We sell garden machines through dealers, and their customers ask for a mower that needs no wire in the ground. We want a robotic lawn mower, 50,000 a year, with parts that suit long runs on our own tooling; motors, sensors and radio units may be bought complete.

1. Mow a lawn of 1000 m² within a day, and run 1.8 hours on a charge at a mean draw of 60 W.
2. Find its way without a buried wire, also under trees and beside houses. Avoid obstacles, and notice when it touches one.
3. Cut at least 200 mm wide, at heights from 25 to 60 mm that the owner sets by phone. Leave no more than 60 mm uncut along a wall on its right.
4. Climb 25 degrees, cross steps of 35 mm, and turn on the spot without tearing the turf.
5. Stay within 500 mm wide, 750 mm long, 320 mm high and 20 kg. One hand must be able to carry it.
6. Live outdoors all season at up to 40 °C, and be hosed down: IP66. Notice rain.
7. Have a large stop control on top that works without software. The blades must stand still within 2 s of a press or of the mower being lifted. A hand or foot pushed under the edge must meet a guard before a blade.
8. Charge at our existing dock. It has two sprung fingers, 30 mm wide and 9 mm high, 201 mm apart between centres, which press down on contacts 122 mm above the lawn. It gives 25.2 V and 3 A for a 21.6 V pack, and the mower may arrive 25 mm off to either side.
9. Let the owner change blades, and a dealer the battery, without opening the electronics.
10. Show its state and take simple commands at the mower itself.

**Design reasoning**

**What the lawn asks for**

A 220 mm cut with 20 mm of overlap at 0.6 m/s covers 0.2 × 0.6 × 3600 = 432 m² an hour, so 1000 m² takes 2.3 hours of mowing, or two charges. I aim at 17.6 kg. On 25 degrees that pulls back with 17.6 × 9.81 × sin 25° = 73 N, and turf drag adds perhaps 15 N. A step met at full speed is the worst knock: 3.2 J, taken up over 16 mm of tyre and turf, peaks near 400 N.

**Three wheels, all driven**

Four fixed wheels would have to skid to turn, which tears turf. Two driven rear wheels with a free castor turn well, but if the rear pair carries two thirds of the weight it needs a grip of tan 25° / 0.67 = 0.7. With every wheel driven, 0.47 is enough. So the front wheel is driven too, and steers 90 degrees each way; the mower then turns about the middle of its rear axle.

The track is 391 mm and the wheelbase 400. I take the centre of mass as 150 mm ahead of the rear axle until it is weighed. That leaves 195.5 × (1 − 150/400) = 122 mm sideways to the tipping line, or 110 square to it, so at the worst heading on a 25 degree slope the mass would have to sit 235 mm high to tip it.

**A disc off to the right**

A centred 220 mm disc leaves 222.5 − 110 = 112.5 mm uncut beside a wall. To get within 60 mm it would have to be 325 mm across, or about 341 with its guard. The low rear floor and the front fork's swing leave about 240 mm lengthwise, and 335 even at the 750 mm limit. Instead the small disc sits 62 mm right of centre and leaves 222.5 − 172 = 50.5 mm.

The price is that the blade tips run only 28 mm inside the skirt's outer face on that side, so the guard gets a second wall there. At front and rear it has comb slots up to 4 mm wide, which let grass in. Six stainless blades swing on shoulder screws, so they fold back from a stone, as a rigid bar can't.

**Raising the blades**

The deck travels 50 mm, for cuts from 20 to 70 mm. A self-locking Tr8x2 screw lifts it, so it holds its height without power. The deck weighs about 2 kg, or 20 N. It hangs 62 mm from its guide rod, so friction in the bushes can about double that; the drive gives 60 N. The screw stands 26.7 mm from the guide rod and the bushes are 31 mm apart between centres, so the slide binds only above a friction of 31 / (2 × 26.7) = 0.58. A second rod in a slot stops it turning. A rubber bellows closes the gap between the moving motor cup and the chassis.

**One sealed box under loose covers**

Sealing the outer body would mean sealing every seam and wheel arch. Instead a tub and lid of glass-filled polypropylene form one dry box, and the covers outside may leak, except round the display, whose cap has its own seal. A 3.75 mm silicone seal is squeezed into a 3 mm groove, 20 %, by fourteen screws. The carrying hand goes in at the tail and hooks behind a wall of the tub, so the covers don't hang the mower's weight on their screws.

**Rear drives**

If the rear wheels do all the climbing, each needs (73 + 15) / 2 × 0.109 = 4.8 N·m. The bought planetary motors give 5 rated and 9 peak, at 53 rpm or 0.6 m/s. Each wheel runs on its own stainless axle in two 6001 bearings, in a die-cast housing on the tub's side, so the gearbox carries no wheel load. The 218 mm lugged tyres lock on keys on the rim.

**Steering and the front wheel**

The geared hub motor gives 1.2 / 0.043 = 28 N. Turning the 61 mm tyre at a standstill takes about 0.8 × 65 N × 0.061 / 4 = 0.8 N·m, and the steering gives 2.5 rated. At its 4 N·m peak the acetal gear's teeth carry 4 / 0.03375 = 119 N, or about 30 MPa.

The kingpin's bearings are only 14 mm apart between centres, to save height. The 400 N knock acts 85.5 mm below the lower one and loads it with 400 × 99.5 / 14 = 2.8 kN, near the 3.6 kN or so that a 6904 stands at rest. The kingpin is hollow and carries the hub motor's lead; with 90 degrees each way it needs no slip ring. It also slides down 5 mm when the nose is lifted, and a magnet turns that into the lift signal.

**Seeing, touching, stopping**

Satellite positioning alone fails under trees, and a camera alone fails in the dark, so both are joined by a solid-state LiDAR behind the front visor. The bumper hangs on four rubber buffers and gives way by just under 10 mm, which two Hall sensors read. From 0.6 m/s the mower can't stop in that distance: it would take 18 m/s². It therefore slows to 0.25 m/s near anything it sees, which takes 3, or 4.7 if the sensors need the first 3 mm to notice. Whether it stops in time is to be tested; if not, it must go slower still.

The stop button opens two contacts in the return of the relay coils. The relays then cut the motors' supply and close the blade and rear windings on themselves, with no software involved. The same supply holds the rear brakes open, so they spring shut.

**Power, heat and leads**

The bought lithium-ion pack gives 21.6 V and 130 Wh. Four three-phase drivers lose about 4 W into an aluminium plate, and the computer's 5 W goes into a black one. Leads leave the box through seals, and part outside it at sealed plugs or sockets. The two charging leads pass the front wheel in the open, so they are cut to length and have no slack.

**Tooling for 50,000**

Covers and structure are injection moulded: ASA where sun and looks matter, polypropylene where knocks land, and glass-filled nylon for fork and disc. Edges where mould halves shut on each other lean 3.5 degrees, which saves slides. Drive and steering housings are die-cast and then bored, because bearing seats must stay true. Axles and kingpin are turned, blades and contacts stamped, and tyres pressed in EPDM.

**Assembly and service**

The tub takes steering, rear drives, deck, boards and battery, in that order. Then come the lid, sensors, top cover, tail pieces, shell and bumper, and last the guard, wheels and disc. The battery leaves downward through its own hatch with six screws; each blade has one screw. The hub caps' hooks are square, so a cap may break when a wheel comes off; their catches must be given a slope.

**Check against the brief**

1. 1000 m² a day: met on paper, with two charges. 1.8 hours at 60 W: met from a new, full pack, 21.6 × 6 / 60 = 2.16, but to be tested from the dock, because the diode in the charging path leaves the pack a little short of full. A sixth can be spared for that and for wear. A pack of 5.1 Ah would give 110 / 60 = 1.83 and spare only 2 %, so the bay holds twelve 3 Ah cells. In heavy grass the blade motor alone takes 3.5 A × 17.5 V = 61 W, and the run is shorter.
2. Wayfinding and obstacles: to be tested.
3. Cut: met, with 220 mm, 20 to 70 mm, and 50.5 mm left at a wall that the hub cap touches. That leaves 9.5 mm for steering along the wall, which is to be tested. Height by phone: the lift motor and the radio are in the model, but the software for it has to be written and tried.
4. Slope: torque met, as the three wheels together pull 2 × 5 / 0.109 + 28 = 120 N and 88 N are needed; grip to be tested. Turning on the spot: met by geometry; turf wear to be tested. Steps: not met on wet grass, and to be tested on dry. The front tread pulls itself up with 2 / 0.043 = 47 N against 65 N of load, and the rest must come from the rear wheels. The deck must also be raised first. A larger front wheel with a stronger hub motor is needed, the two sized together; it costs height and room for the disc.
5. Size: met as drawn, 445 × 655.5 × 289.7 mm. Mass: met by estimate as drawn, 17.6 kg. The larger front wheel with its brake, the outer guard and the grip switch have 30 mm of height and 2.4 kg left to them, which must be checked. Carrying: met by layout, 173 N on one hand.
6. IP66 and 40 °C: to be tested. Rain: two electrodes in the top cover, also to be tested.
7. Stop control: met by layout, 68 × 86 mm and wired straight to the relays. Blade stop: estimated at 1.6 s from the signal, to be tested. After a lift by the tail grip: not met, because the mower must first notice that its rear wheels run free or that it tilts, and only 0.4 s is left for that. A switch in the grip, in series with the stop button's contacts, must open as the hand goes in. Its place has to be worked out: the pocket is only 21 mm deep, and every hand must press the switch and still find room. A lift by the tail's edge misses that switch and has only the same 0.4 s, so it isn't met either; whether the tilt or the free wheels can be noticed in that time is to be tested. Guard: not met at cuts above about 34 mm, and to be tested at lower ones. It reaches 3.5 mm below the blades, but a flat hand, some 30 mm thick, fits under it from there up; this is the weakest point. A loose outer guard must ride on the lawn at every cutting height, stand firm against a push from the side and still let the grass in. It has to hang outside the skirt, as the blade shield has only 2 mm to the battery hatch and the fork; its weight and its way over steps have to be worked out, and it adds drag.
8. Dock: met by geometry, with contact faces at 121.8 mm and 201 mm apart, behind funnels that take a finger up to about 30 mm off; docking itself is to be tested.
9. Blades and battery: met.
10. Display and four keys: met.

With its windings closed and no brake, a stopped mower would creep on a steep slope, by estimate at under 0.1 m/s on 20 degrees. So each rear motor has a brake that springs shut without power. On 25 degrees and at the full 20 kg each must hold at least 20 × 9.81 × sin 25° × 0.109 / 2 = 4.5 N·m at the wheel, or 4.5 / 30 = 0.15 at the motor, and it gives 0.2. Held open, the two take about 3 W. That isn't enough with the nose downhill, where the rear tyres alone would need a grip of more than tan 25° / 0.625 = 0.75. The front wheel needs a brake too, which is sized with its new motor, and the grip is to be tested.

The model that follows doesn't have the outer guard, the grip switch, the larger front wheel, the front brake or the hub caps' sloped catches yet. The guard, the switch, the brake and the lift by the tail's edge hold up its release. The front wheel must be settled before you promise steps.

design.py (build123d, millimetres) builds the pieces and their assembly, and ends with product, the parts list, where each made piece names the folder of its shop programs. Its other words: bodies: what moves as one, the first standing still; joins: how the copies of a body hold; joints: a tree, each at 0 in the pose drawn; holds_by: the pair that keeps a setting, or hand, or load; lifted: off the floor for this move; stops: copies that meet at the end of a range; couples: gears, screws, belts and cables; followers: pushed along until they touch; rolls: how it runs on the floor; springs: their two ends; cables: drawn only; order: each copy with the way it comes from, and how far; show: about six seconds of the product at work; along: threaded on before the wire is fixed; slings: cloth or cord fast to two bodies; limbs: a latch, tab or flap that bends as part of its piece; yearly: how many are made in a year; spec: the ratings, loads, sizes and flows of such a product; drives: what moves each axis; tools: tool points with their payload; unit: two parts of one bought reducer or screw. Part 1 of 4:

FILE: design.py
"""Robotic lawn mower with three driven wheels. +y is forward, and the origin lies on the lawn under the rear axle."""
import math
from functools import cache

from build123d import *


# ---- Axes
TRACK, AXLE_Z = 391, 109
WHEELBASE, FRONT_AXLE_Z = 400, 43
DECK_X, DECK_Y = 62, 222  # the disc cuts to 50 from a wall on the right
CUT_LOW, CUT_HIGH, CUT_WIDTH = 20, 70, 220

WALL, SKIN, GAP = 3, 3.5, 0.4
RIB_ROOT = 0.75  # radius at the roots of ribs
SHUT_OFF = 3.5  # degrees by which an edge leans where the halves of its mould shut on each other
SHUT_OFF_SLOPE = math.tan(math.radians(SHUT_OFF))
BUMPER_GAP, BUMPER_TRAVEL = 1, 10  # it floats under the shell, and gives way rearward
NOSE_STATIONS, SET_BACK = 4, (12, 12, 6, 2)  # the shell's nose lies behind the bumper's by more than its travel: at hem, shoulder and both crests
SHELL_WALL = 4.3  # thick, so that the long ring fills from one gate
SKIRT_Z, TAIL_SEAM_Z, ARCH_R = 68, 172.4, 116
FIN_X, FLANK_X = 192.6, 209
# Stations from the middle of the tail to its corner: hem, seam, crease, edge of the top opening
TAIL = [
    ((0, -143), (0, -132.5), (0, -128, 188), (0, -100, 208.5)),
    ((70, -142.6), (70, -131.7), (70, -127.2, 188), (60, -99, 209.5)),
    ((125, -141.8), (125, -130), (116, -124.7, 191), (95, -95, 214)),
    ((165, -140.8), (165, -128), (140, -121, 198), (115, -88, 222)),
    ((FIN_X, -139.8), (FIN_X, -126.5), (152, -117, 205), (126, -80, 229))]
# Stations from that corner over the fin to the middle of the nose: hem, shoulder, outer crest, inner crest, opening, crown
FLANK = [
    ((210, -126), (FLANK_X, -110, TAIL_SEAM_Z), (*TAIL[-1][1], TAIL_SEAM_Z), *TAIL[-1][2:], 0),
    ((210.4, -102), (FLANK_X, -96, 191), (FIN_X, -115, 201), (161, -112, 213), (133, -73, 234), 0),
    ((210.8, -80), (FLANK_X, -77, 209), (FIN_X, -98, 230), (171, -98, 231), (142, -60, 242), 0),
    ((211.2, -54), (FLANK_X, -52, 224), (FIN_X, -70, 256), (175, -70, 257.5), (150, -42, 250), 0),
    ((211.6, -26), (FLANK_X, -25, 232.5), (FIN_X, -35, 271.5), (175.7, -35, 273.5), (155, -20, 255), 0),
    ((212, 5), (FLANK_X, 5, 235), (FIN_X, 5, 275.5), (175.7, 5, 278), (156.5, 10, 256.5), 0),
    ((213, 52), (FLANK_X, 50, 227), (FIN_X, 55, 268), (175.7, 55, 270), (157, 55, 251), 0),
    ((214, 112), (208, 108, 198), (190, 115, 243), (175, 115, 246), (157, 115, 238), 0),
    ((200.5, 200), (196, 195, 176), (185, 195, 209), (173, 195, 220), (157, 195, 230), 0.4),
    ((199, 285), (195, 285, 171), (184, 285, 200), (172, 285, 216), (157, 285, 228), 0.7),
    ((198, 385), (194, 383, 167), (183, 372, 196), (171, 361, 213), (156.5, 350, 227), 0.8),
    ((185, 463), (181.5, 460, 162), (171, 441, 190), (161, 420, 209), (149, 398, 223), 0.9),
    ((143, 502), (141, 498.5, 158), (135, 478, 186), (128, 455, 205), (120, 429, 219), 1),
    ((75, 513.5), (74, 510, 156.5), (73, 490, 184), (72, 467, 203), (70, 440.5, 217.5), 1),
    ((0, 515.5), (0, 512, 156), (0, 492, 184), (0, 469, 203), (0, 442, 217), 1)]
LUG_Z = 140
BELT_LINE = [(60, 159), (150, 158.5), (203, LUG_Z), (425, LUG_Z), (467, 135), (497, 133), (530, 133)]  # y, z of the bumper's upper edge
NOSE_NOTCH = [(84, 62, 0), (42, 80, 8)]  # half outlines across the mower: x, z, corner radius
FASCIA = [(153.5, 147, 14), (153.5, 93, 14), (100, 93, 30), (60, 112, 20)]
FASCIA_TOP = (70, 143, 200)
FUNNEL_MOUTH = [(48, 138, 3), (150.5, 142, 9), (150.5, 96.5, 9), (102, 96.5, 20), (48, 119, 3)]
FUNNEL_THROAT = [(74, 134, 3), (127, 134.5, 4), (127, 120, 4), (100, 119.6, 20), (74, 120.5, 3)]
FUNNEL_Y, FUNNEL_END, MOUTH_AT, MOUTH_SLANT = 489, 477, (100, 511), 12
CONTACT, CONTACT_X, CONTACT_Y, CONTACT_Z, CONTACT_HOLES = (40, 23, 0.8), 100.5, 477.5, 121, [(-14, -7.5), (14, -7.5)]
CONTACT_SCREWS = [(s * CONTACT_X + u, CONTACT_Y + v) for s in (-1, 1) for u, v in CONTACT_HOLES]
FASCIA_SCREWS, SHELF_Z = [(x, 499) for x in (-36, 0, 36)], 112
INSERT = [(177, 62, 0), (153, 131, 34)]
INSERT_FLOOR = [(163.5, 62, 0), (145, 121, 28)]
INSERT_Y, GRIP_Y, LIP_X, LIP_Y = -121, -94.5, 45, -131.7
HANDLE_X, HANDLE_Y, HANDLE_Z = 48, -113, 116  # the fingers go up through the grip's roof, and hook behind a wall of the tub

# ---- Top cover: at each station the inset and height of the scoop's knee, and the insets of the rim's lower and upper edge
SCOOP = [(32, 226, 36, 41), (32, 227, 36, 41), (30, 231, 34, 39), (25, 235, 29, 34), (20, 239, 24, 28.5), (16, 242, 19.5, 23.5),
         (10, 248, 13, 16.5), (5, 254, 7.5, 10.5), (2.2, 258.5, 3.8, 6.5), (1.4, 259.5, 2.4, 4.8), (1.5, 257, 2.7, 5), (1.5, 250, 2.8, 5.2),
         (1.5, 246, 2.8, 5.2), (1.5, 245, 2.8, 5.2), (1.5, 244, 2.8, 5.5), (1.8, 242, 3.4, 8), (2, 240, 4, 11), (2, 240, 4, 12), (2, 240, 4, 12)]
COVER_Z, RIM_LOW_Z, RIM_Z = 204, 263, 269.5
DOME_Y = 28
DOME = [(269, 147, -52, 176), (273, 138, -45, 142), (276, 129, -38, 116), (279, 114, -29, 92), (281, 97, -20, 75), (283, 62, -4, 55), (284, 24, 13, 39)]  # z, half width, rear, front
CAP_X, CAP_Y, CAP_D, CAP_Z, CAP_RIM_Z, CAP_TOP_D, HEIGHT = 71.5, DECK_Y, 194, 275, 282, 139, 289.7
CAP_SCREWS = [(65, 0), (0, 65), (-65, 0), (0, -65)]
STOP_X, STOP_Y, STOP_W, STOP_L, STOP_Z, STOP_TOP, STOP_TRAVEL = -82, 235, 68, 86, 274, 281.5, 4
STOP_TABS, STOP_SEAT_Z, STOP_WELL_Z, STOP_ROOF, STEM_D = (-18.5, 0, 18.5), 267.5, 259, 3.5, 9.2
STEMS = [(STOP_X + u, STOP_Y + v) for u in (-22, 22) for v in (-27, 27)]  # pressed at one edge, the button rocks on the far pair
CAP_SEAL, SEAL_FOAM, FOAM_SQUEEZED = 50, 2, 1.4
RAIN_PINS, RAIN_DRAIN, RAIN_DRAIN_D = [(-78, 385), (-66, 385)], (-87, 385), 6
VISOR_Y, VISOR_TOP = 378, 261
CAMERA_X, CAMERA_Z, LIDAR_X, LIDAR_Z, LAMP_X, LAMP_Z = 35.5, 242, -33, 237, 76, 252.5
LIDAR_W, LIDAR_H, LIDAR_FACE_Y, CAMERA_FACE_Y = 70.5, 27, 437.5, 428
BRACKET_X, BRACKET_Y, BRACKET_FOOT, BRACKET_Z, BRACKET_TOP, BRACKET_T = 118, 400, 418, 214, 258, 2
VISOR_SCREWS = [(-92, 234), (92, 234)]
BRACKET_SCREWS = [(-108, 410), (108, 410)]

# ---- Chassis
TUB_WALL, TUB_X, TUB_REAR, TUB_FRONT, TUB_REAR_R, TUB_FRONT_R = 4, 148, -92, 455, 30, 70
FLOOR_Z, DECK_FLOOR_Z, STEP_Y, FLANGE_Z, SEAL_Z, LID_Z = 71, 120, 95, 165, 168.5, 171.5
LID_LOW_Z, LID_TOP_Z, PLATEAU = 203, 240, (-136, 136, 5, 386)
BOSS_Z = 134
TUB_ROOT = TUB_WALL / 2  # radius of the inside corners
LID_SCREWS = [(s * x, y) for x, y in ((58.5, -104), (160, -48), (160, 55), (160, 182), (160, 282), (160, 372), (70, 467)) for s in (-1, 1)]
SHELL_POSTS = [(s * x, y, z) for x, y, z in ((102, -113, 180), (172, 135, 205), (171, 328, 190), (112, 466, 178)) for s in (-1, 1)]
BUFFERS = [(s * x, y) for x, y in ((174, 235), (170, 410)) for s in (-1, 1)]
BUMP_MAGNETS, BUMP_BOARDS = [(-156, 387), (156, 387)], [(-132, 378), (132, 378)]
PANEL_SCREWS = [(-138, -104), (138, -104)]
INSERT_SCREWS = [(x, -78) for x in (-75, 0, 75)]
COVER_POSTS = [(-112, 45), (112, 45), (-115, 335), (115, 352)]
COVER_FEET = [(s * 163.5, y) for y in (95, 303) for s in (-1, 1)]
DISPLAY_SOCKET = (22, -33)
CHIMNEY, CHIMNEY_SEAT_Z, CHIMNEY_FOAM = (CAP_X + DISPLAY_SOCKET[0], CAP_Y + DISPLAY_SOCKET[1]), LID_TOP_Z - 1, 4  # joins the cap's room to the sealed box
GROMMETS, RAIN_PITCH = [(-48, 345), (40, 345), (-90, 305)], 3  # LiDAR, camera, rain sensor
PANEL_HOLE, SWITCH_THREAD, STOP_BEZEL, STOP_OVERTRAVEL = 22.3, 22, 11.5, 0.5  # IEC 60947-5-1 mounting hole
MAIN_SWITCH, MAIN_TRAVEL, MAIN_DEPTH, STOP_DEPTH = (0, -42), 2.5, 35, 41.5
GLANDS = [(-96, 385), (96, 385)]
BAY, BAY_TOP_Z, BATTERY, BATTERY_LEAD = (-68.5, 68.5, 30, 78), 147, (131, 42), (-54, 54)  # foam takes up the pack's play
HATCH = (-86, 86, 12, 96)
HATCH_SCREWS = [(x, y) for x in (-75, 0, 75) for y in (19, 89)]
SKID_X, SKID_Y, SKID_Z, SKID_SCREWS = 118, -45, 56, (-14, 14)
VENT, VENT_SCREWS = (-122, 66), [(-134, 50), (-110, 82)]
COOLING_PLATE, COOLER_T, COOLER_GAP = (116, 194), 3, 3
DRIVE_BOARD, DRIVE_BOARD_AT = (112, 190), (-78, 228, BOSS_Z + COOLER_T + COOLER_GAP)
DRIVERS, DRIVER_SOCKET = {"left wheel": (-21, -71), "right wheel": (21, -50), "blade": (21, 32), "front wheel": (21, 55)}, (27.5, -9)
DRIVE_BOARD_HOLES = [(x, y) for x in (-51, 51) for y in (-90, 0, 90)]
DRIVE_SOCKETS = {"battery": (-22, -85), "link": (18, -85), "thermistor": (34, -88), "height": (46, -28), "drop": (46, 62), "home": (46, 73), "steering": (29, 86),
                 "encoder": (8, 86), "charge": (-14, 85), "left bump": (-35, 86), "right bump": (-47, 70), "rain": (-47, 52), "stop": (-47, 22),
                 **{name: (x + math.copysign(1, x) * DRIVER_SOCKET[0], y + math.copysign(1, x) * DRIVER_SOCKET[1]) for name, (x, y) in DRIVERS.items()}}
MAIN_BOARD, MAIN_BOARD_AT, SPACER_H, MODULE_H = (104, 76), (15, 55, 160), 7, 5.5
MAIN_BOARD_HOLES = [(x, y) for x in (-43, 43) for y in (-18, 18)]
MAIN_SOCKETS = {"link": (-40, 31), "lidar": (-16, 31), "camera": (8, 31), "display": (34, 31), "gnss": (17, -31), "cell": (27, -31), "wifi": (37, -31)}
COMPUTER_X, RADIO_X = -13, 23
ANTENNA_Z = 226  # under the lid's roof, with only plastics above
ANTENNAS = {"gnss": ((0, 38), (70, 50), 58), "cell": ((-70, 95), (100, 22), 90), "wifi": ((85, 95), (46, 14), 38)}  # place, board, pitch of its two screws
ANTENNA_SCREWS = [(x + s * pitch / 2, y) for (x, y), _, pitch in ANTENNAS.values() for s in (-1, 1)]
DISPLAY_BOARD, DISPLAY_BOARD_Z = (92, 92), 278
DISPLAY_HOLES = [(x, y) for x in (-40, 40) for y in (-40, 40)] + [(0, -40), (0, -15)]
LCD_Y, KEYS, KEY_D, SWITCH_H = 12, [(x, -28) for x in (-27, -9, 9, 27)], 11, 5
KEYPAD_SQUEEZE = 0.9
HALL_BOARD, HALL_HOLES, HALL_CHIP, HALL_SOCKET, BOARD_T = (18, 42), (-16.5, 16.5), 6.5, (-2, -8), 1.6
HOME_MAGNET, HALL_Z = (100, 262), 229
HOME_BOARD = (HOME_MAGNET[0], HOME_MAGNET[1] + HALL_CHIP)
PILOT = {2.2: 1.7, 2.9: 2.3, 3.5: 2.8, 4.2: 3.3}  # holes for thread-forming screws

# ---- Rear wheels and their drives
TYRE_R, TYRE_W, CARCASS_R, RIM_R, TYRE_LIP_R, LUG_ROWS, TYRE_KEYS = 109, 46, 101.5, 89, 85, 36, 10
LUG_PHASE, HUB_CAP_D, WIDTH = 2.4, 54, 445
BUMPER_ARCH_R = TYRE_R + BUMPER_TRAVEL + 3
BEAD_W, KEY_R, KEY_W = 4, 93, 14  # the rear tyre's lip lies before the rim's shoulder, and its bead behind the rim's keys
RIDGE_W, RIDGE_H = 10, 2.5  # a ridge in the front tyre lies in a groove of the drum
TYRE_STRETCH, FRONT_STRETCH = 1.9, 0.9  # the tyres' bores are 2 and 3 % under rim and drum
PAD_X, PAD_ROOT, PAD_PITCH, DRIVE_D, DRIVE_L, DRIVE_PCD = 158, 145.2, 54, 52, 143, 44
AXLE_D, AXLE_FROM, AXLE_SHOULDER, AXLE_TO, AXLE_PINS, AXLE_BEARINGS = 12, -11, 51, 62, (-5, 43.5), (4, 20)  # from the pad's face
HOUSING_L, HOUSING_FLANGE, HUB_FACE, AXLE_THREAD = 37, 5, 14, 8
WHEEL_SEAT_D, WHEEL_STEP, WHEEL_WASHER = 10, 38, (10.5, 30, 2.5)  # the nut clamps the rim's hub against a washer on the axle's step

# ---- Front wheel and steering
FRONT_TYRE_W, FRONT_CARCASS_R, DRUM_R, DRUM_W, STUDS, STUD_X, STUD_PHASE = 61, 38, 30.5, 71, 10, 18.5, 9
LEG_IN, LEG_OUT, LEG_Z, LEG_Y, FORK_Z, FORK_D, LEG_SCREW_Z = 41, 57, 35.5, 8.5, 99, 130, 49.6
LEG_X = (LEG_IN + LEG_OUT) / 2
KINGPIN_Z, KINGPIN_TOP, KINGPIN_D, KINGPIN_FLATS, KINGPIN_FLANGE, KINGPIN_PCD = 107, 180, 20, 17, (39, 5), 31
WHEEL_DROP = 5  # the kingpin slides down this far when the nose is lifted
STEER_SEAL_Z, STEER_BEARINGS, TRAY_Z, STEER_COVER_Z = 113, (124, 138), 143, 163
LEAD_EXIT, PLUG_X, PLUG_Z, HUB_LEAD_Z = 44.5, 53.5, 80, 104.2  # the hub motor's lead leaves its axle inboard of the pin
MODULE, GEAR_TEETH, PINION_TEETH, GEAR_Z, GEAR_W = 1.25, 54, 18, 151, 8
GEAR_CENTRES = MODULE * (GEAR_TEETH + PINION_TEETH) / 2
TRAY_SCREWS = [(x, y) for x in (-47, 47) for y in (-34, 22)]
STEER_COVER_SCREWS = [(-42.5, -6), (42.5, -6), (0, 42.5), (0, -65.5)]
TAP_DRILL, TAP_DEPTH = 2.5, 7  # M3
STEER_DOWELS, DOWEL_D, DOWEL_L = [(-42.5, -18), (42.5, -18)], 4, 4
ENCODER_SCREWS, ENCODER_Z, ENCODER_H, STEER_PCD = [(-29, 0), (29, 0)], STEER_COVER_Z + WALL, 6, 26
DROP_BOARD = (20 + HALL_CHIP, 0, 176)

# ---- Cutting deck at its greatest height
BLADES, BLADE_L, BLADE_W, BLADE_T, BLADE_HOLE = 6, 35, 18, 0.6, 9
BLADE_R = CUT_WIDTH / 2 - (BLADE_L - BLADE_HOLE) - 0.4
DISC_R, DISC_Z, DISC_TOP_Z, DISC_PCD, SHIELD_R = 93, 71.2, 85, 25, 118
CUP_Z, CUP_D, MOTOR_PCD, MOTOR_L, CARRIER_Z, BUSHES = 103, 67, 48, 80, 209, (190, 221)
BUSH_D, BUSH_L, MOTOR_RING, MOTOR_GROOVE = 11, 8, (55, 1.5), 1.15
HUB_D, HUB_TOP, SET_SCREW_Z = 34, 101, 95
RODS, ROD_D, ROD_Z, ROD_TOP = [(0, -62), (0, 62)], 8, 124, 236  # the first guides the deck; the second, in a slot, only keeps it from turning
ROD_SOCKET, ROD_END_ROOM, ROD_SLOT = 14, 1.5, 1.5  # depth in the tub; in the lid, room over the rods' ends, and by how much the second socket is longer than wide
LEAD_AT, LEAD = (-26, -68), 2  # close beside the guide, so that the slide can't cock
LIFT_EARS, NUT_SCREWS = [(21, -20), (-21, -20), (-21, 6)], [(-8, 0), (8, 0)]
WELL_D, WELL_TOP = 82, 136
SHIELD_GATE = CUP_D / 2 + 4
GUARD_Z, COMB_Z, COMB_SLOT, COMB_STEP, COMB_R, SIDE_GUARD_R = CUT_HIGH - 3.5, 80, 4, 5, 124, 130
SENSOR_SCREWS = [(LIDAR_X - 28, LIDAR_Z - 4), (LIDAR_X + 28, LIDAR_Z - 4), (CAMERA_X - 12, CAMERA_Z - 6), (CAMERA_X + 12, CAMERA_Z - 6)]
SENSOR_LEADS = [(LIDAR_X, 246), (CAMERA_X, 246)]

CUT = Mode.SUBTRACT
UP, DOWN, FORWARD, BACK, RIGHT, LEFT = (0, 0, 1), (0, 0, -1), (0, 1, 0), (0, -1, 0), (1, 0, 0), (-1, 0, 0)


# ---- Plain features
def peg(at, d, length, way=UP, draft=0.0):
    """A round feature from at along way, d across at its start; it narrows by the draft."""
    plane = Plane(origin=at, z_dir=way)
    if not draft:
        return Solid.make_cylinder(d / 2, length, plane)
    return Solid.make_cone(d / 2, d / 2 - length * math.tan(math.radians(draft)), length, plane)


def outline(corners, plane=Plane.XY):
    """A face through corners (u, v) or (u, v, radius)."""
    with BuildSketch() as sketch:
        Polygon(*[c[:2] for c in corners], align=None)
        for u, v, radius in (c for c in corners if len(c) > 2 and c[2]):
            fillet(sketch.vertices().sort_by_distance((u, v, 0))[0], radius)
    return plane * sketch.face()


def prism(face, way, length, draft=0.0):
    """The face drawn out along way; it narrows by the draft."""
    face = face if face.normal_at().dot(Vector(way)) > 0 else -face
    if not draft:
        return Solid.extrude(face, Vector(way) * length)
    return Solid.extrude_taper(face, Vector(way) * length, draft)


def oblong(u0, u1, v0, v1, r=0):
    return [(u0, v0, r), (u1, v0, r), (u1, v1, r), (u0, v1, r)]


def slot(x, y, z, d, more):
    """A level face d across, and longer by more along y."""
    with BuildSketch() as sketch:
        SlotOverall(d + more, d, rotation=90) if more else Circle(d / 2)
    return Pos(x, y, z) * sketch.face()


def block(x0, x1, y0, y1, z0, z1, r=0, draft=0.0):
    """An upright box with corner radius r, which narrows from z0 toward z1."""
    return prism(outline(oblong(x0, x1, y0, y1, r), Plane.XY.offset(z0)), UP if z1 > z0 else DOWN, abs(z1 - z0), draft)


def across(y):
    """The upright plane across the mower at y, with x and z as its axes."""
    return Plane.XZ.offset(-y)


def along(x):
    """The upright plane along the mower at x, with y and z as its axes."""
    return Plane.YZ.offset(x)


def both_sides(half):
    return [*half, *[(-c[0], *c[1:]) for c in reversed(half)]]


def pair(shape):
    return [shape, shape.mirror(Plane.YZ)]


def ring_of(count, radius, start=0):
    return [(radius * math.cos(a), radius * math.sin(a)) for a in (math.radians(start + 360 * k / count) for k in range(count))]


def around(shape, count, start=0):
    return [shape.rotate(Axis.Z, start + 360 * k / count) for k in range(count)]


def shifted(points, x, y):
    return [(x + u, y + v) for u, v in points]


def turned(profile):
    """A body of revolution about z through corners (r, z)."""
    return Solid.revolve(outline(profile, Plane.XZ), 360, Axis.Z)


def flare(first, second):
    return Solid.make_loft([first.outer_wire(), second.outer_wire()], ruled=True)


def rounded(solid, radius, end):
    """The solid with the edges of its lower (0) or upper (-1) face rounded."""
    return solid.fillet(radius, solid.faces().sort_by(Axis.Z)[end].edges())


def round_roots(part, z, radius):
    """Rounds the inside corners where walls stand on, or hang from, the level faces at z of the part in hand."""
    faces, roots = part.faces(), []
    for level in faces.filter_by(Plane.XY).filter_by_position(Axis.Z, z - 0.01, z + 0.01):
        rim, side = set(level.edges()), level.normal_at().Z
        roots += [edge for wall in faces for edge in wall.edges() if edge in rim and side * (wall.position_at(0.5, 0.5).Z - z) > 0 and abs(wall.normal_at().Z) < 0.5]
    fillet(roots, radius)


def rib(a, b, root, tip, thick=2.2):
    """A drafted rib between the points a and b, from the height root to the height tip."""
    line = Vector(*b) - Vector(*a)
    plane = Plane(origin=(*a, root), x_dir=line, z_dir=UP)
    return prism(outline(oblong(0, line.length, -thick / 2, thick / 2), plane), UP if tip > root else DOWN, abs(tip - root), 0.6)


def bosses(points, root, tip, screw, depth=None):
    """Adds upright bosses for thread-forming screws to the part in hand."""
    way, back = (UP, DOWN) if tip > root else (DOWN, UP)
    add([peg((x, y, tip), 2.1 * screw + 0.4, abs(tip - root), back, -1) for x, y in points])
    add([peg((x, y, tip), PILOT[screw], depth or abs(tip - root) - 1, back, 0.52) for x, y in points], mode=CUT)


def sockets(points, face, top, screw):
    """Adds blind bosses that rise to top, for screws that come up through the face."""
    add([peg((x, y, top), 2.1 * screw + 0.4, top - face - 1, DOWN, -1) for x, y in points])
    add([peg((x, y, face), PILOT[screw], top - face - 2, UP, 0.52) for x, y in points], mode=CUT)


def holes(points, d, z0, z1):
    """Cuts upright holes in the part in hand."""
    add([peg((x, y, z0), d, z1 - z0) for x, y in points], mode=CUT)


# ---- Flowing surfaces
FINE = 3  # points of a rail from one station to the next


def flowing(rows, steps, level=(True, True)):
    """Rows on curves that pass through the given ones and never overshoot. At a level end only the first number changes."""
    rates = [[(v - u) / h for u, v in zip(a, b)] for a, b, h in zip(rows, rows[1:], steps)]
    ends = [[r[0], *[0] * (len(r) - 1)] if flat else r for r, flat in zip((rates[0], rates[-1]), level)]
    slopes = [ends[0], *([2 * p * q / (p + q) if p * q > 0 else 0 for p, q in zip(a, b)] for a, b in zip(rates, rates[1:])), ends[1]]
    out = []
    for k, h in enumerate(steps):
        for t in (i / FINE for i in range(FINE)):
            out.append([(1 + 2 * t) * (1 - t) ** 2 * a + t * (1 - t) ** 2 * h * p + t * t * (3 - 2 * t) * b + t * t * (t - 1) * h * q
                        for a, b, p, q in zip(rows[k], rows[k + 1], slopes[k], slopes[k + 1])])
    return [*out, list(rows[-1])]


def rail(rows, steps, level=(True, True)):
    return [Vector(*p) for p in flowing(rows, steps, level)]


def heading(line, k):
    return Vector(1 if k == 0 else -1, 0, 0) if line[k].X == 0 else line[min(k + 1, len(line) - 1)] - line[max(k - 1, 0)]


def normals(line, low, high):
    """The outward normals, along line, of the band between the rails low and high."""
    return [heading(line, k).cross(b - a).normalized() for k, (a, b) in enumerate(zip(low, high))]


def inset(line, by, z=None):
    """The rail moved inward in plan, and to the height z."""
    by, z = (v if isinstance(v, list) else [v] * len(line) for v in (by, z))
    moved = [p + Vector(UP).cross(heading(line, k)).normalized() * by[k] for k, p in enumerate(line)]
    return [Vector(p.X, p.Y, p.Z if h is None else h) for p, h in zip(moved, z)]


def sunk(rails, depth, flat_top=False):
    """The rails of the surface that lies depth under this one, mitred at every crease."""
    out = []
    for j, line in enumerate(rails):
        below = normals(line, rails[max(j - 1, 0)], rails[max(j, 1)])
        above = normals(line, line, rails[j + 1]) if j + 1 < len(rails) else [Vector(UP)] * len(line) if flat_top else None
        moves = [(m + n) / (1 + m.dot(n)) for m, n in zip(below, above)] if above else [Vector(UP) / m.Z for m in below]
        out.append([p - m * depth for p, m in zip(line, moves)])
    out[0] = [Vector(p.X, p.Y, rails[0][0].Z - depth) for p in out[0]]
    return out


def eased(rails, creases, by):
    """The rails, with each of these creases opened into a narrow band."""
    toward = lambda line, other: [p + (q - p).normalized() * by for p, q in zip(line, other)]
    return [new for j, line in enumerate(rails) for new in ([toward(line, rails[j - 1]), toward(line, rails[j + 1])] if j in creases else [line])]


def curve(line, steps):
    knots = [0]
    for h in steps:
        knots += [knots[-1] + h * (i + 1) / FINE for i in range(FINE)]
    return Edge.make_spline(line, parameters=knots)


def bands(rails, steps, crowns=None):
    """Faces from rail to rail; crowns maps a band's number to how far it bulges at each point."""
    faces = []
    for j, (low, high) in enumerate(zip(rails, rails[1:])):
        if crowns and j in crowns:
            middle = [(a + b) / 2 for a, b in zip(low, high)]
            middle = [p + n * c for p, n, c in zip(middle, normals(middle, low, high), crowns[j])]
            faces += Shell.make_loft([Wire([curve(line, steps)]) for line in (low, middle, high)]).faces()
        else:
            faces.append(Face.make_surface_from_curves(curve(low, steps), curve(high, steps)))
    return faces


def closed(half, *rims):
    """The solid inside these faces, their mirror image and a flat face on each rim."""
    caps = [Face(Wire([e for edge in rim for e in pair(edge)])) for rim in rims]
    solid = Solid(Shell([f for face in half for f in pair(face)] + caps))
    return solid if solid.volume > 0 else Solid(solid.wrapped.Reversed())


OPENING = [s[3] for s in TAIL[:-1]] + [s[4] for s in FLANK]
CREST = [s[2] for s in TAIL[:-1]] + [s[3] for s in FLANK]
STEPS = [(math.dist(a, b) + math.dist(c, d)) / 2 for a, b, c, d in zip(OPENING, OPENING[1:], CREST, CREST[1:])]
CORNER = len(TAIL) - 1


@cache
def body(depth=0, set_back=False, ease=0):
    """The mower's body as one solid, depth under its skin, with a hat on the top opening. set_back: with the upper shell's nose. ease: how far the fins' crests are blunted."""
    rear, side, split = STEPS[:CORNER], STEPS[CORNER:], CORNER * FINE
    nose = lambda points, j: [(x, y - SET_BACK[j] * (set_back and k >= len(points) - NOSE_STATIONS), z) for k, (x, y, z) in enumerate(points)]
    crest, opening = rail(nose(CREST, 3), STEPS), rail(OPENING, STEPS)
    tail = [rail([(*s[j], z) for s in TAIL], rear, (True, False)) for j, z in enumerate((SKIRT_Z, TAIL_SEAM_Z))]
    flank = [rail(nose([(*s[j], SKIRT_Z)[:3] for s in FLANK], j), side, (False, True)) for j in range(3)]
    hem, seam = tail[0][-1], tail[1][-1]
    tail = sunk([*tail, crest[:split + 1], opening[:split + 1]], depth)
    flank = sunk([*flank, crest[split:], opening[split:]], depth)
    for low, high in zip(tail[1:], flank[2:]):
        low[-1] = high[0]
    tail[0][-1] = Vector(hem.X + flank[2][0].X - seam.X, hem.Y + flank[2][0].Y - seam.Y, SKIRT_Z - depth)
    flank[0][0] += Vector(0, flank[1][0].Y - FLANK[0][1][1], 0)
    hat = inset(opening, 8 + 4 * depth, 300 - depth)
    crown = [c for _, c in flowing([(0, s[5]) for s in FLANK], side)]
    facet = [Edge.make_line(tail[0][-1], flank[0][0]), Edge.make_line(flank[2][0], flank[1][0])]
    faces, crowned, apex = [], (1, 2, 3), flank[2][0]
    if ease:
        tail, flank, crowned = eased(tail, [2], ease), eased(flank, [2, 3], ease), (1, 3, 5)
        faces.append(Face(Wire.make_polygon([flank[2][0], apex, flank[3][0]])))
    faces += bands([*tail, hat[:split + 1]], rear) + bands([*flank, hat[split:]], side, dict.fromkeys(crowned, crown))
    return closed([*faces, Face.make_surface_from_curves(*facet)], [curve(tail[0], rear), facet[0], curve(flank[0], side)],
                  [curve(hat[:split + 1], rear), curve(hat[split:], side)])


@cache
def skin():
    return body() - body(SKIN)


def top_opening(low=196):
    edge = curve(inset(rail(OPENING, STEPS), -GAP, low), STEPS)
    return [prism(Face(Wire(pair(edge))), UP, 120), peg((CAP_X, CAP_Y, low), CAP_D + 8.4, 120)]


def arches():
    with BuildSketch(along(166)) as arch:
        with Locations((0, AXLE_Z)):
            Circle(ARCH_R)
        Polygon((-ARCH_R - 2, 10), (ARCH_R + 2, 10), (ARCH_R, AXLE_Z), (-ARCH_R, AXLE_Z), align=None)
    return pair(prism(arch.sketch.face(), RIGHT, 140))


def bumper_arches():
    """Round over the axle, and leaning forward from there down."""
    (y, z), = shifted(ring_of(1, BUMPER_ARCH_R, SHUT_OFF), 0, AXLE_Z)
    foot = y + (z - 10) * SHUT_OFF_SLOPE
    with BuildSketch(along(166)) as arch:
        with BuildLine():
            ThreePointArc((y, z), (0, AXLE_Z + BUMPER_ARCH_R), (-y, z))
            Polyline((-y, z), (-foot, 10), (foot, 10), (y, z))
        make_face()
    return pair(prism(arch.sketch.face(), RIGHT, 140))


def below_belt(more=0.0):
    """All that lies under the bumper's upper edge."""
    return prism(outline([(60, 10), *[(y, z + more) for y, z in BELT_LINE], (620, BELT_LINE[-1][1] + more), (620, 10)], along(-300)), RIGHT, 600)


def fascia_room(more=0.0):
    face = outline(both_sides([FASCIA_TOP, *FASCIA]), across(470))
    return prism(Face(face.outer_wire().offset_2d(more)) if more else face, FORWARD, 150)


def nose_notch():
    return prism(outline(both_sides(NOSE_NOTCH), across(490)), FORWARD, 130)


def insert_room(more=0.0):
    return prism(outline(both_sides([(x + more, z + more, r and r + more) for x, z, r in INSERT]), across(-110)), BACK, 60)


@cache
def cover_hull(depth=0, blunt=()):
    """The top cover without its dome and tower, depth under its skin. blunt: the scoop's lower edge (1), its knee (2)."""
    opening = rail(OPENING, STEPS)
    _, knee, knee_z, low, high = map(list, zip(*flowing([(0, *s) for s in SCOOP], STEPS)))
    foot = inset(opening, [-0.014 * (p.Z - COVER_Z) for p in opening], COVER_Z)
    rails = sunk([foot, opening, inset(opening, knee, knee_z), inset(opening, low, RIM_LOW_Z), inset(opening, high, RIM_Z)], depth, True)
    return closed(bands(eased(rails, blunt, WALL / 2), STEPS), [curve(rails[0], STEPS)], [curve(rails[-1], STEPS)])


def dome(depth=0):
    sections = []
    for z, half, rear, front in DOME:
        half, rear, front = half - 0.4 * depth, rear + 0.4 * depth, front - 0.2 * depth
        turns = [(math.cos(a), math.sin(a)) for a in (k * math.pi / 12 for k in range(24))]
        full = [[v / (abs(t[0]) ** 2.8 + abs(t[1]) ** 2.8) ** (1 / 2.8) for v in t] for t in turns]
        points = [(half * c, DOME_Y + (front - DOME_Y if s > 0 else DOME_Y - rear) * s, z - depth) for c, s in full]
        sections.append(Wire([Edge.make_spline(points, periodic=True, parameters=list(range(25)))]))
    return Solid.make_loft(sections)


def tower(depth=0):
    return peg((CAP_X, CAP_Y, CAP_Z - depth), CAP_D - 2 * depth, CAP_Z - COVER_Z, DOWN, -3.5)


def visor_seam(z):
    """Where the visor's ends meet the top cover at this height."""
    return VISOR_Y + (z - COVER_Z) * SHUT_OFF_SLOPE


def visor_room(more=0.0):
    top = VISOR_TOP + more
    return prism(outline([(visor_seam(150) - more, 150), (520, 150), (520, top), (visor_seam(top) - more, top)], along(-200)), RIGHT, 400)


# ---- Outer covers
def tab(x, width, y0, y1, z0, z1):
    """A level tongue on a piece that leaves its mould along y; it thins from y0 to y1."""
    return prism(outline(oblong(x - width / 2, x + width / 2, z0, z1), across(y0)), FORWARD if y1 > y0 else BACK, abs(y1 - y0), 0.55)


def shell_cuts():
    """All that lies under the upper shell's lower edge."""
    return [below_belt(BUMPER_GAP), block(-300, 300, -220, 70, 10, TAIL_SEAM_Z + GAP / 2), fascia_room(BUMPER_GAP), *arches()]


def make_upper_shell():
    with BuildPart() as shell:
        add(body(0, True) - body(SHELL_WALL, True, WALL / 2))
        add(shell_cuts(), mode=CUT)
        add(top_opening(), mode=CUT)
        add([peg(post, 8.4, 70, UP, -0.6) & body(WALL / 2, True) for post in SHELL_POSTS])
        add([peg(post, PILOT[4.2], 70, UP, 0.52) & body(WALL, True) for post in SHELL_POSTS], mode=CUT)
    return shell.part


def make_rear_panel():
    with BuildPart() as panel:
        add(skin() & block(-230, 230, -160, -60, 40, TAIL_SEAM_Z - GAP / 2))
        creases = panel.edges().filter_by(lambda e: e.bounding_box().size.Z > 100 and e.center().Y < -110).group_by(lambda e: round(abs(e.center().X)))
        fillet(creases[1] + creases[3], WALL / 2)  # inside the corner facets
        add([insert_room(GAP), *arches()], mode=CUT)
        for x, y in PANEL_SCREWS:
            add(tab(x, 34, -135, y + 7, FLANGE_Z - 3.2, FLANGE_Z + 0.25) & body(WALL / 2))
            fillet(panel.edges(Select.NEW), WALL / 2)
            for side in (-13, 13):
                gusset = outline([(-135, FLANGE_Z - 22), (y, FLANGE_Z - 2), (-135, FLANGE_Z - 2)], along(x + side - 2))
                add(prism(gusset, RIGHT, 4) & tab(x + side, 2.4, -135, y + 1, 130, 170) & body(WALL / 2))
        holes(PANEL_SCREWS, 4.6, FLANGE_Z - 5, FLANGE_Z + 2)
        add(pair(tab(114, 2.8, -136, TUB_REAR, 134, 146) & body(WALL / 2)))  # braces that take a knock to the tub
    return panel.part


def insert_tray(more):
    """The recess in the rear insert, with the grip in its floor."""
    grown = lambda half, by: both_sides([(x + by, z + by * bool(r), r and r + by) for x, z, r in half])
    grip = lambda half, z0, z1, r, y: outline(oblong(-half - more, half + more, z0 - more, z1 + more, r + more), across(y + more * 0.9))
    return [flare(outline(grown(INSERT, 3.2 + more * 0.8), across(-145 + more)), outline(grown(INSERT_FLOOR, more * 0.8), across(INSERT_Y + more))),
            flare(grip(57.7, 78, 118.3, 7, INSERT_Y - 1), grip(50, 89, 115, 6, INSERT_Y + 10)),
            flare(grip(50, 89, 115, 6, INSERT_Y + 10), grip(48.5, 92, 114, 5, GRIP_Y))]


def finger_slot():
    return prism(outline(oblong(6 - HANDLE_X, HANDLE_X - 6, 114, 124), across(HANDLE_Y)), FORWARD, 30, -SHUT_OFF)


def make_rear_insert():
    with BuildPart() as insert:
        add(insert_tray(WALL))
        add([*insert_tray(0), finger_slot()], mode=CUT)
        add(body() & (insert_room() + block(-170, 170, -115, -80, 60, 130)), mode=Mode.INTERSECT)
        add([tab(x, 34, INSERT_Y + 1, y + 7, SKIRT_Z - 0.4, FLOOR_Z + 0.33) for x, y in INSERT_SCREWS])
        holes(INSERT_SCREWS, 4.6, SKIRT_Z - 2, FLOOR_Z + 2)
        add(pair(tab(LIP_X, 24, LIP_Y, LIP_Y + 2.5, 128.4, 137)))  # lips behind the rear panel
    return insert.part


def make_bumper():
    with BuildPart() as bumper:
        add(skin() & below_belt())
        ledge = (below_belt() - below_belt(-WALL)) & block(-200, 200, 432, 520, 120, 150)  # closes the step to the shell
        add((ledge & body(WALL / 2)) - body(WALL, True))
        add([fascia_room(GAP), nose_notch(), *bumper_arches()], mode=CUT)
        for x, y in BUFFERS[1::2]:  # lugs for the rubber buffers
            inner, rear = (BUMP_MAGNETS[1][0] - 5, BUMP_MAGNETS[1][1] - 7) if y > WHEELBASE else (x - 11, y - 15)
            lug = block(inner, 215, rear, y + 14, LUG_Z, LUG_Z - WALL, 5, 1)
            for side in (-12, 11):
                web = outline([(x - 9, LUG_Z - 1), (215, LUG_Z - 1), (215, LUG_Z - 42)], across(y + side - 2))
                lug += prism(web, FORWARD, 4) & rib((140, y + side), (216, y + side), LUG_Z - 0.5, LUG_Z - 43)
            add(pair(lug & body(WALL / 2)))
        holes(BUFFERS, 4.5, LUG_Z - 4, LUG_Z + 1)
        add([peg((x, y, LUG_Z - 1), 6.8, 6, UP, 1) for x, y in BUMP_MAGNETS])
        add([peg((x, y, LUG_Z - WALL), PILOT[2.9], 8, UP, 0.52) for x, y in BUMP_MAGNETS], mode=CUT)
        add(block(-46, 46, 492, 520, SHELF_Z - 0.05, SHELF_Z - WALL, 4, 1) & body(WALL / 2))
        bosses(FASCIA_SCREWS, SHELF_Z - 1, SHELF_Z - 12, 3.5, 12)
    return bumper.part


def funnel(more):
    """The right charging funnel. Its mouth slants with the nose."""
    def opening(corners, y):
        face = outline(corners, across(y - 0.7 * more))
        return Face(face.outer_wire().offset_2d(more)) if more else face
    (x, y), slant = MOUTH_AT, math.radians(MOUTH_SLANT)
    mouth = opening([(x + (u - x) / math.cos(slant), *rest) for u, *rest in FUNNEL_MOUTH], y).rotate(Axis((x, y, 0), UP), -MOUTH_SLANT)
    throat = opening(FUNNEL_THROAT, FUNNEL_Y)
    return flare(mouth, throat) + prism(throat, BACK, FUNNEL_Y - FUNNEL_END + 0.3 * more, 1)


def make_fascia():
    with BuildPart() as fascia:
        add(skin() & fascia_room())
        add(pair(funnel(WALL) & body(WALL / 2) & fascia_room(-0.2).moved(Location((0, -10, 0)))))
        add(pair(funnel(0)), mode=CUT)
        # each contact lies on its funnel's floor, and is screwed to two tongues behind a slot
        add(pair(tab(CONTACT_X, CONTACT[0] + 0.6, FUNNEL_END + 1, FUNNEL_END - 5, CONTACT_Z - 0.05, CONTACT_Z + 1.7)), mode=CUT)
        add([tab(x, 10, FUNNEL_END - 2, y - 4.5, CONTACT_Z - 3, CONTACT_Z) for x, y in CONTACT_SCREWS])
        holes(CONTACT_SCREWS, 3.3, CONTACT_Z - 4, CONTACT_Z + 1)
        add(tab(0, 88, 513, 493, SHELF_Z - 0.04, SHELF_Z + 3.3) & body(WALL / 2))
        holes(FASCIA_SCREWS, 3.9, SHELF_Z - 2, SHELF_Z + 5)
        add(tab(0, 102, 513, 503, FASCIA_TOP[1] - 2.7, FASCIA_TOP[1] - 0.1) & body(WALL / 2))  # narrows the step to the shell between the funnels
    return fascia.part


def stop_outline(more, z):
    return outline(oblong(STOP_X - STOP_W / 2 - more, STOP_X + STOP_W / 2 + more, STOP_Y - STOP_L / 2 - more, STOP_Y + STOP_L / 2 + more, 12 + more), Plane.XY.offset(z))


def chimney(d=26):
    top = CAP_Z - SKIN / 2
    return peg((*CHIMNEY, top), d, top - CHIMNEY_SEAT_Z - 0.7 * CHIMNEY_FOAM, DOWN, 1)


def make_top_cover():
    with BuildPart() as cover:
        add([cover_hull(blunt=(2,)), dome(), tower()])
        fillet(cover.edges().filter_by(GeomType.CIRCLE).filter_by_position(Axis.Z, RIM_Z - 0.01, RIM_Z + 0.01), WALL / 2)  # the tower's root
        add([rounded(cover_hull(SKIN, blunt=(1,)), SKIN / 2, -1), dome(SKIN), rounded(tower(SKIN), SKIN / 2, -1)], mode=CUT)
        add(visor_room(GAP / 2), mode=CUT)
        # drain notches under the cap's rim
        notch = block(CAP_D / 2 - 2, CAP_D / 2 + 2, -3.2, 3.2, CAP_Z + 1, CAP_Z - 1.4, 0, 1)
        add([n.moved(Location((CAP_X, CAP_Y))) for n in around(notch, 18, 10)], mode=CUT)
        holes(shifted(CAP_SCREWS, CAP_X, CAP_Y), 3.9, CAP_Z - 5, CAP_Z + 1)
        add(chimney())
        add(peg((*CHIMNEY, CAP_Z), 18, 40, DOWN, -0.8), mode=CUT)
        # seat of the stop button, with wells for its springs
        add([prism(stop_outline(6.5, STOP_SEAT_Z), way, length, 1) for way, length in ((UP, STOP_Z - 1.5 - STOP_SEAT_Z), (DOWN, WALL))])
        fillet(cover.edges(Select.NEW), RIB_ROOT)
        add(rounded(prism(stop_outline(4.3, STOP_Z), DOWN, STOP_Z - STOP_SEAT_Z, 1), RIB_ROOT, 0), mode=CUT)
        add([peg((x, y, STOP_SEAT_Z - 1), 19, STOP_SEAT_Z - STOP_WELL_Z + 3, DOWN, 1) for x, y in STEMS])
        add([peg((x, y, STOP_SEAT_Z + 1), 14.4, STOP_SEAT_Z - STOP_WELL_Z + 1, DOWN, 1) for x, y in STEMS], mode=CUT)
        add([peg((x, y, STOP_WELL_Z - 4), STEM_D + 0.2, 5, UP, -8) for x, y in STEMS], mode=CUT)  # flared, so that a rocking stem can't bind
        holes([(STOP_X, STOP_Y)], 31, STOP_SEAT_Z - 5, STOP_SEAT_Z + 1)
        holes([(STOP_X + u, STOP_Y + STOP_L / 2 - 1) for u in STOP_TABS], 9.4, STOP_SEAT_Z - 5, STOP_SEAT_Z + 1)
        # dish of the rain sensor, which drains onto the lid, outside the sealed box
        (x0, y), (x1, _) = RAIN_DRAIN, RAIN_PINS[1]
        add(block(x0 - 7, x1 + 11, y - 10, y + 10, RIM_Z - 1, RIM_Z - 5.5, 8, 1))
        add(block(x0 - 4, x1 + 8, y - 7, y + 7, RIM_Z + 1, RIM_Z - 2.5, 5, 3), mode=CUT)
        holes(RAIN_PINS, 3.2, RIM_Z - 7, RIM_Z)
        holes([RAIN_DRAIN], RAIN_DRAIN_D, RIM_Z - 7, RIM_Z)
        # feet for the screws, and hollow props that stand on the lid
        add([foot for x, y in COVER_FEET[1::2] for foot in pair(block(x - 8.5, x + 6, y - 7, y + 7, COVER_Z, COVER_Z + WALL, 2, 1))])
        holes(COVER_FEET, 4.6, COVER_Z - 1, COVER_Z + WALL + 1)
        for x, y in COVER_POSTS:
            roof = max([RIM_Z, *(hit.Z for hit, _ in dome().find_intersection_points(Axis((x, y, 0), UP)))])
            bosses([(x, y)], roof - 1.8, LID_TOP_Z, 4.2)
    return cover.part


def pane(x, z, w, h, r, y):
    return outline(oblong(x - w / 2, x + w / 2, z - h / 2, z + h / 2, r), across(y))


def camera_recess(more=0.0):
    return flare(pane(CAMERA_X, 240, 61 + more, 37 + more, 4 + more / 2, 441.5), pane(CAMERA_X, CAMERA_Z - 0.5, 29.5 + more, 15.5 + more, 1.5 + more / 2, CAMERA_FACE_Y + 0.3))


def make_visor():
    with BuildPart() as visor:
        add((cover_hull() - cover_hull(WALL)) & visor_room())
        add(camera_recess(6.5) & cover_hull(WALL / 2))
        add(camera_recess(), mode=CUT)
        add(prism(pane(LIDAR_X, LIDAR_Z, LIDAR_W + 0.6, LIDAR_H + 0.6, 3.3, 430), FORWARD, 20), mode=CUT)
        add(prism(pane(LAMP_X, LAMP_Z, 15, 9.5, 3, 430), FORWARD, 20), mode=CUT)
        add([prism(pane(LIDAR_X + 5.5 * (k - 5.5), 255.2, 2.4, 4.2, 0.6, 430), FORWARD, 20) for k in range(12)], mode=CUT)
        add([peg((x, BRACKET_Y, z), 7.8, 50, FORWARD, -1) & cover_hull(WALL / 2) for x, z in VISOR_SCREWS])
        add([peg((x, BRACKET_Y, z), PILOT[3.5], 31, FORWARD, 0.52) for x, z in VISOR_SCREWS], mode=CUT)
    return visor.part


def make_cap():
    r, top = CAP_D / 2, CAP_TOP_D / 2
    with BuildPart() as cap:
        add(turned([(0, HEIGHT), (top, HEIGHT), (r - 0.2, CAP_RIM_Z), (r, CAP_Z), (r - 2.5, CAP_Z), (r - 2.7, CAP_RIM_Z - 1.9, 1.5), (top - 0.4, HEIGHT - 2.5), (0, HEIGHT - 2.5)]))
        # the wall that stands on the seal
        square = lambda half, r, z0, z1: block(-half, half, -half, half, z0, z1, r, 1)
        add(square(CAP_SEAL + 1.1, 8.1, HEIGHT - 2, CAP_Z + FOAM_SQUEEZED) - square(CAP_SEAL - 0.9, 6.1, CAP_Z + FOAM_SQUEEZED, HEIGHT))
        round_roots(cap, HEIGHT - 2.5, 1.2)
        # window
        add(block(-31, 31, LCD_Y - 24, LCD_Y + 24, HEIGHT + 1, HEIGHT - 1.2, 4), mode=CUT)
        add(block(-4, 4, LCD_Y - 24.8, LCD_Y + 24.8, HEIGHT + 1, HEIGHT - 1.2, 0.5), mode=CUT)  # room for the mark of the window's gate, either way round
        add(block(-26, 26, LCD_Y - 19.5, LCD_Y + 19.5, HEIGHT, HEIGHT - 4, 2), mode=CUT)
        holes(KEYS, KEY_D + 0.6, HEIGHT - 4, HEIGHT + 1)
        bosses(CAP_SCREWS, HEIGHT - 2, CAP_Z, 3.5, 12.2)
        bosses(DISPLAY_HOLES, HEIGHT - 2, DISPLAY_BOARD_Z + BOARD_T, 2.9, 7.2)
    return cap.part


def make_cap_seal():
    with BuildPart() as seal:
        with BuildSketch():
            RectangleRounded(2 * CAP_SEAL + 6, 2 * CAP_SEAL + 6, 10)
            RectangleRounded(2 * CAP_SEAL - 6, 2 * CAP_SEAL - 6, 4, mode=CUT)
        extrude(amount=SEAL_FOAM)
    return seal.part


def make_display_window():
    with BuildPart() as window:
        with BuildSketch():
            RectangleRounded(61.7, 47.7, 3.9)
        extrude(amount=1.2)
    return window.part


def make_keypad():
    web, board = HEIGHT - 2.5, DISPLAY_BOARD_Z + BOARD_T
    foot = board - KEYPAD_SQUEEZE / 2  # the rim is squeezed between the board and the cap, with a bead on top
    with BuildPart() as keypad:
        add(block(KEYS[0][0] - 9, KEYS[-1][0] + 9, KEYS[0][1] - 8, KEYS[0][1] + 8, web, foot, 4, 1))
        add(block(KEYS[0][0] - 7, KEYS[-1][0] + 7, KEYS[0][1] - 6, KEYS[0][1] + 6, foot, web - 1, 2, 1), mode=CUT)
        bead = lambda by: block(KEYS[0][0] - by, KEYS[-1][0] + by, KEYS[0][1] - by + 1, KEYS[0][1] + by - 1, web, web + KEYPAD_SQUEEZE / 2, by - 5)
        add(bead(8.7) - bead(7.3))
        add([peg((x, y, web), KEY_D, 2.5, UP, 2) for x, y in KEYS])
        add([peg((x, y, web - 1), 4, web - 1 - board - SWITCH_H - 0.35, DOWN, 2) for x, y in KEYS])
    return keypad.part

def make_stop_button():
    plunger = LID_TOP_Z + STOP_BEZEL + STOP_TRAVEL
    with BuildPart() as button:
        add(prism(stop_outline(0, STOP_Z), UP, STOP_TOP - STOP_Z, 8))
        fillet(button.edges().group_by(Axis.Z)[-1], 3)
        add(prism(stop_outline(-2.4, STOP_Z), UP, STOP_TOP - STOP_Z - STOP_ROOF, 8), mode=CUT)
        for at in [(STOP_X + u, STOP_Y + STOP_L / 2 - 1, STOP_Z) for u in STOP_TABS]:
            add(peg(at, 6.6, 5, DOWN, 1) & prism(stop_outline(0, STOP_Z), DOWN, 5, 1))
            add(peg(at, 6.6, 5.5, UP, -1) & prism(stop_outline(-1.2, STOP_Z), UP, 6, 8))
        # stems, the cross that pushes the switch and lands on its bezel, and ribs from there to the rim
        add([peg((x, y, STOP_TOP - 2), STEM_D, STOP_TOP - 2 - STOP_WELL_Z + 4, DOWN, 0.55) for x, y in STEMS])
        add([peg((x, y, STOP_TOP - STOP_ROOF), STEM_D + 1, 1.2, DOWN, 30) for x, y in STEMS])
        add([peg((x, y, STOP_WELL_Z - 4), PILOT[3.5], STOP_TOP - STOP_ROOF - STOP_WELL_Z + 4, UP, 0.52) for x, y in STEMS], mode=CUT)
        add([rib((STOP_X - u, STOP_Y - v), (STOP_X + u, STOP_Y + v), STOP_TOP - 2, plunger, 2.4) for u, v in ((13.5, 0), (0, 13.5))])
        add([rib((STOP_X - u, STOP_Y - v), (STOP_X + u, STOP_Y + v), STOP_TOP - 2, STOP_Z + 0.3, 2) for u, v in ((STOP_W / 2 - 2, 0), (0, STOP_L / 2 - 2))])
        add([rib((STOP_X + s * 11, STOP_Y - STOP_L / 2 + 2), (STOP_X + s * 11, STOP_Y + STOP_L / 2 - 2), STOP_TOP - 2, STOP_Z + 0.3, 2) for s in (-1, 1)])
        add([rib((STOP_X - STOP_W / 2 + 2, STOP_Y + s * 17), (STOP_X + STOP_W / 2 - 2, STOP_Y + s * 17), STOP_TOP - 2, STOP_Z + 0.3, 2) for s in (-1, 1)])
    return button.part


# ---- Wheels, each about z with its outer side up
def tyre_keyways():
    """Open to the wheel's face, and closed by the bead."""
    return around(block(TYRE_LIP_R - 2, KEY_R + 0.1, -KEY_W / 2 - 0.1, KEY_W / 2 + 0.1, BEAD_W - TYRE_W / 2, TYRE_W / 2 + 1, 1), TYRE_KEYS, 180 / TYRE_KEYS)


def make_rear_tyre():
    half = TYRE_W / 2
    with BuildPart() as tyre:
        with BuildSketch(Plane.XZ):
            Polygon((RIM_R + 1, -half), (CARCASS_R, -half), (CARCASS_R, half - 1), (CARCASS_R - 1, half), (TYRE_LIP_R, half), (TYRE_LIP_R, half - 4),
                    (RIM_R - TYRE_STRETCH, half - 4), (RIM_R + 0.5 - TYRE_STRETCH, 2 - half), align=None)
        revolve(axis=Axis.Z)
        # a row is a middle lug and an edge lug with a low bar between; the rows alternate from side to side
        root, tip, bar = CARCASS_R - 1, TYRE_R - 0.04, CARCASS_R + 3
        teeth = prism(outline([(root, -8), (tip, -5.3), (tip, 5.3), (bar, 7), (bar, 14), (tip, 15.6), (tip, half - 1.4), (root, half - 1)], across(-7)), FORWARD, 14)
        row = teeth & prism(outline([(root - 1, -6.7), (TYRE_R + 1, -1.8), (TYRE_R + 1, 1.8), (root - 1, 6.7)], Plane.XY.offset(-half)), UP, TYRE_W)
        add(around(row, LUG_ROWS // 2, 180 / LUG_ROWS) + around(row.mirror(Plane.XY), LUG_ROWS // 2, -180 / LUG_ROWS))
        add(tyre_keyways(), mode=CUT)
    return tyre.part


def make_rim():
    half, hub_r, inner = TYRE_W / 2, HUB_CAP_D / 2 - 2, PAD_X + WHEEL_STEP + WHEEL_WASHER[2] - TRACK / 2
    pin, edge, bore = PAD_X + AXLE_PINS[1] - TRACK / 2, BEAD_W - half, WHEEL_SEAT_D / 2 + 0.05
    root = WALL / 2
    spoke_gap = [(38, -9, 3), (69, -26, 4), (73, 21, 4), (56, 21, 6), (38, 9, 3)]
    with BuildPart() as rim:
        add(turned([(RIM_R + 0.5, edge), (RIM_R, half - 4), (TYRE_LIP_R - 0.2, half - 4),
                    (TYRE_LIP_R - 0.4, half), (66, half + 1.5), (hub_r + 0.2, half + 1.5), (hub_r, HUB_FACE, root), (bore, HUB_FACE),
                    (bore, inner), (bore + 3.8, inner), (bore + 4, HUB_FACE - 3.5, root), (12.2, HUB_FACE - 3.5, root), (12.4, inner), (14.8, inner), (15, HUB_FACE - 3.5, root),
                    (hub_r + 3, HUB_FACE - 3.5, 2 * root), (hub_r + 3.2, half - 1.5, root),
                    (66, half - 1.5), (TYRE_LIP_R - 3.4, half - 2.8, root), (TYRE_LIP_R - 3.2, half - 7, root), (RIM_R - 3, half - 7, root), (RIM_R - 2.5, edge)]))
        add(around(rib((hub_r + 1, 0), (RIM_R - 1.5, 0), half - 0.9, half - 20, 2.4)
                   - turned([(TYRE_LIP_R - 2, half - 5), (100, half - 5), (100, 30), (TYRE_LIP_R - 2, 30)]), 5, 36))
        fillet(rim.edges(Select.NEW), RIB_ROOT)
        key = block(TYRE_LIP_R - 2.5, KEY_R, -KEY_W / 2, KEY_W / 2, edge, half - 0.5, 1.5, 0.55) - peg((0, 0, edge), 2 * RIM_R - 4, half - 6 - edge)
        add(around(key, TYRE_KEYS, 180 / TYRE_KEYS))
        add(around(block(TYRE_LIP_R - 7, KEY_R - 2.8, 2.8 - KEY_W / 2, KEY_W / 2 - 2.8, edge, half - 3.5, 1, 0.55), TYRE_KEYS, 180 / TYRE_KEYS), mode=CUT)
        gap = outline(spoke_gap, Plane.XY.offset(half + 3))
        add(around(rounded(prism(Face(gap.outer_wire().offset_2d(3)), DOWN, 11, 10), 2 * root, 0) & block(-99, 99, -99, 99, 0, half - 0.6), 5))
        add(around(rounded(prism(gap, DOWN, 8, 10), root, 0), 5), mode=CUT)
        # cross slot for the axle's pin
        add(block(-20, 20, -5.4, 5.4, HUB_FACE - 2, inner, 2, 0.6) - peg((0, 0, inner - 1), 2 * bore, 30))
        add(block(-16.5, 16.5, -2.05, 2.05, inner - 1, pin + 2.5), mode=CUT)
        add([block(s * 9.5, s * 16.5, -2.1, 2.1, HUB_FACE + 1, pin + 5.5, 0.5, 0.6) for s in (-1, 1)], mode=CUT)
        add(around(block(hub_r - 5.2, hub_r - 0.8, -5, 5, HUB_FACE - 5, HUB_FACE + 1), 2, 90), mode=CUT)  # windows for the cap's hooks
    return rim.part


def make_hub_cap():
    base, top, r = TYRE_W / 2 + 1.5, (WIDTH - TRACK) / 2, HUB_CAP_D / 2
    hook = r - 2.9
    with BuildPart() as cap:
        with BuildSketch(Plane.XZ):
            Polygon((0, top), (r - 6, top), (r - 0.3, base + 1.3), (r, base), (r - 7, base), (r - 8, top - 1.8), (0, top - 1.8), align=None)
        revolve(axis=Axis.Z)
        catch = HUB_FACE - 3.55
        arm = outline([(hook - 1.5, base + 0.5), (hook, base + 0.5), (hook - 0.1, catch), (hook + 0.7, catch), (hook + 0.7, catch - 1),
                       (hook - 0.5, catch - 3.6), (hook - 1.35, catch - 3.6)], across(-6))
        add(around(prism(arm, FORWARD, 12) & block(0, 40, -4.9, 4.9, top, 4, 0, 0.6), 2, 90))
    return cap.part


def make_front_tyre():
    def stud(z, width, length):
        shape = lambda f, g, r: outline([(f * length / 2, z), (f * length / 4, z + g * width / 2), (-f * length / 4, z + g * width / 2),
                                         (-f * length / 2, z), (-f * length / 4, z - g * width / 2), (f * length / 4, z - g * width / 2)], along(r))
        return flare(shape(1.02, 1.06, FRONT_CARCASS_R - 2), shape(0.72, 0.74, FRONT_AXLE_Z + 0.5)) & peg((0, 0, -40), 2 * FRONT_AXLE_Z, 80)
    with BuildPart() as tyre:
        Cylinder(FRONT_CARCASS_R, FRONT_TYRE_W)
        add([s for z in (-STUD_X, STUD_X) for s in around(stud(z, 12.5, 17), STUDS)])
        add(around(stud(0, 14, 20) - block(FRONT_CARCASS_R + 1.2, 50, -12, 12, -1.3, 1.3), STUDS, 180 / STUDS))
        Cylinder(DRUM_R - FRONT_STRETCH, FRONT_TYRE_W, mode=CUT)
        add(tube(2 * (DRUM_R - RIDGE_H), 2 * DRUM_R, -RIDGE_W / 2, RIDGE_W / 2))
        add(around(block(DRUM_R - RIDGE_H - 1, DRUM_R + 1.6, -2.1, 2.1, -40, 40), 5), mode=CUT)
    return tyre.part


KINGPIN_SCREWS = ring_of(4, KINGPIN_PCD / 2, 45)
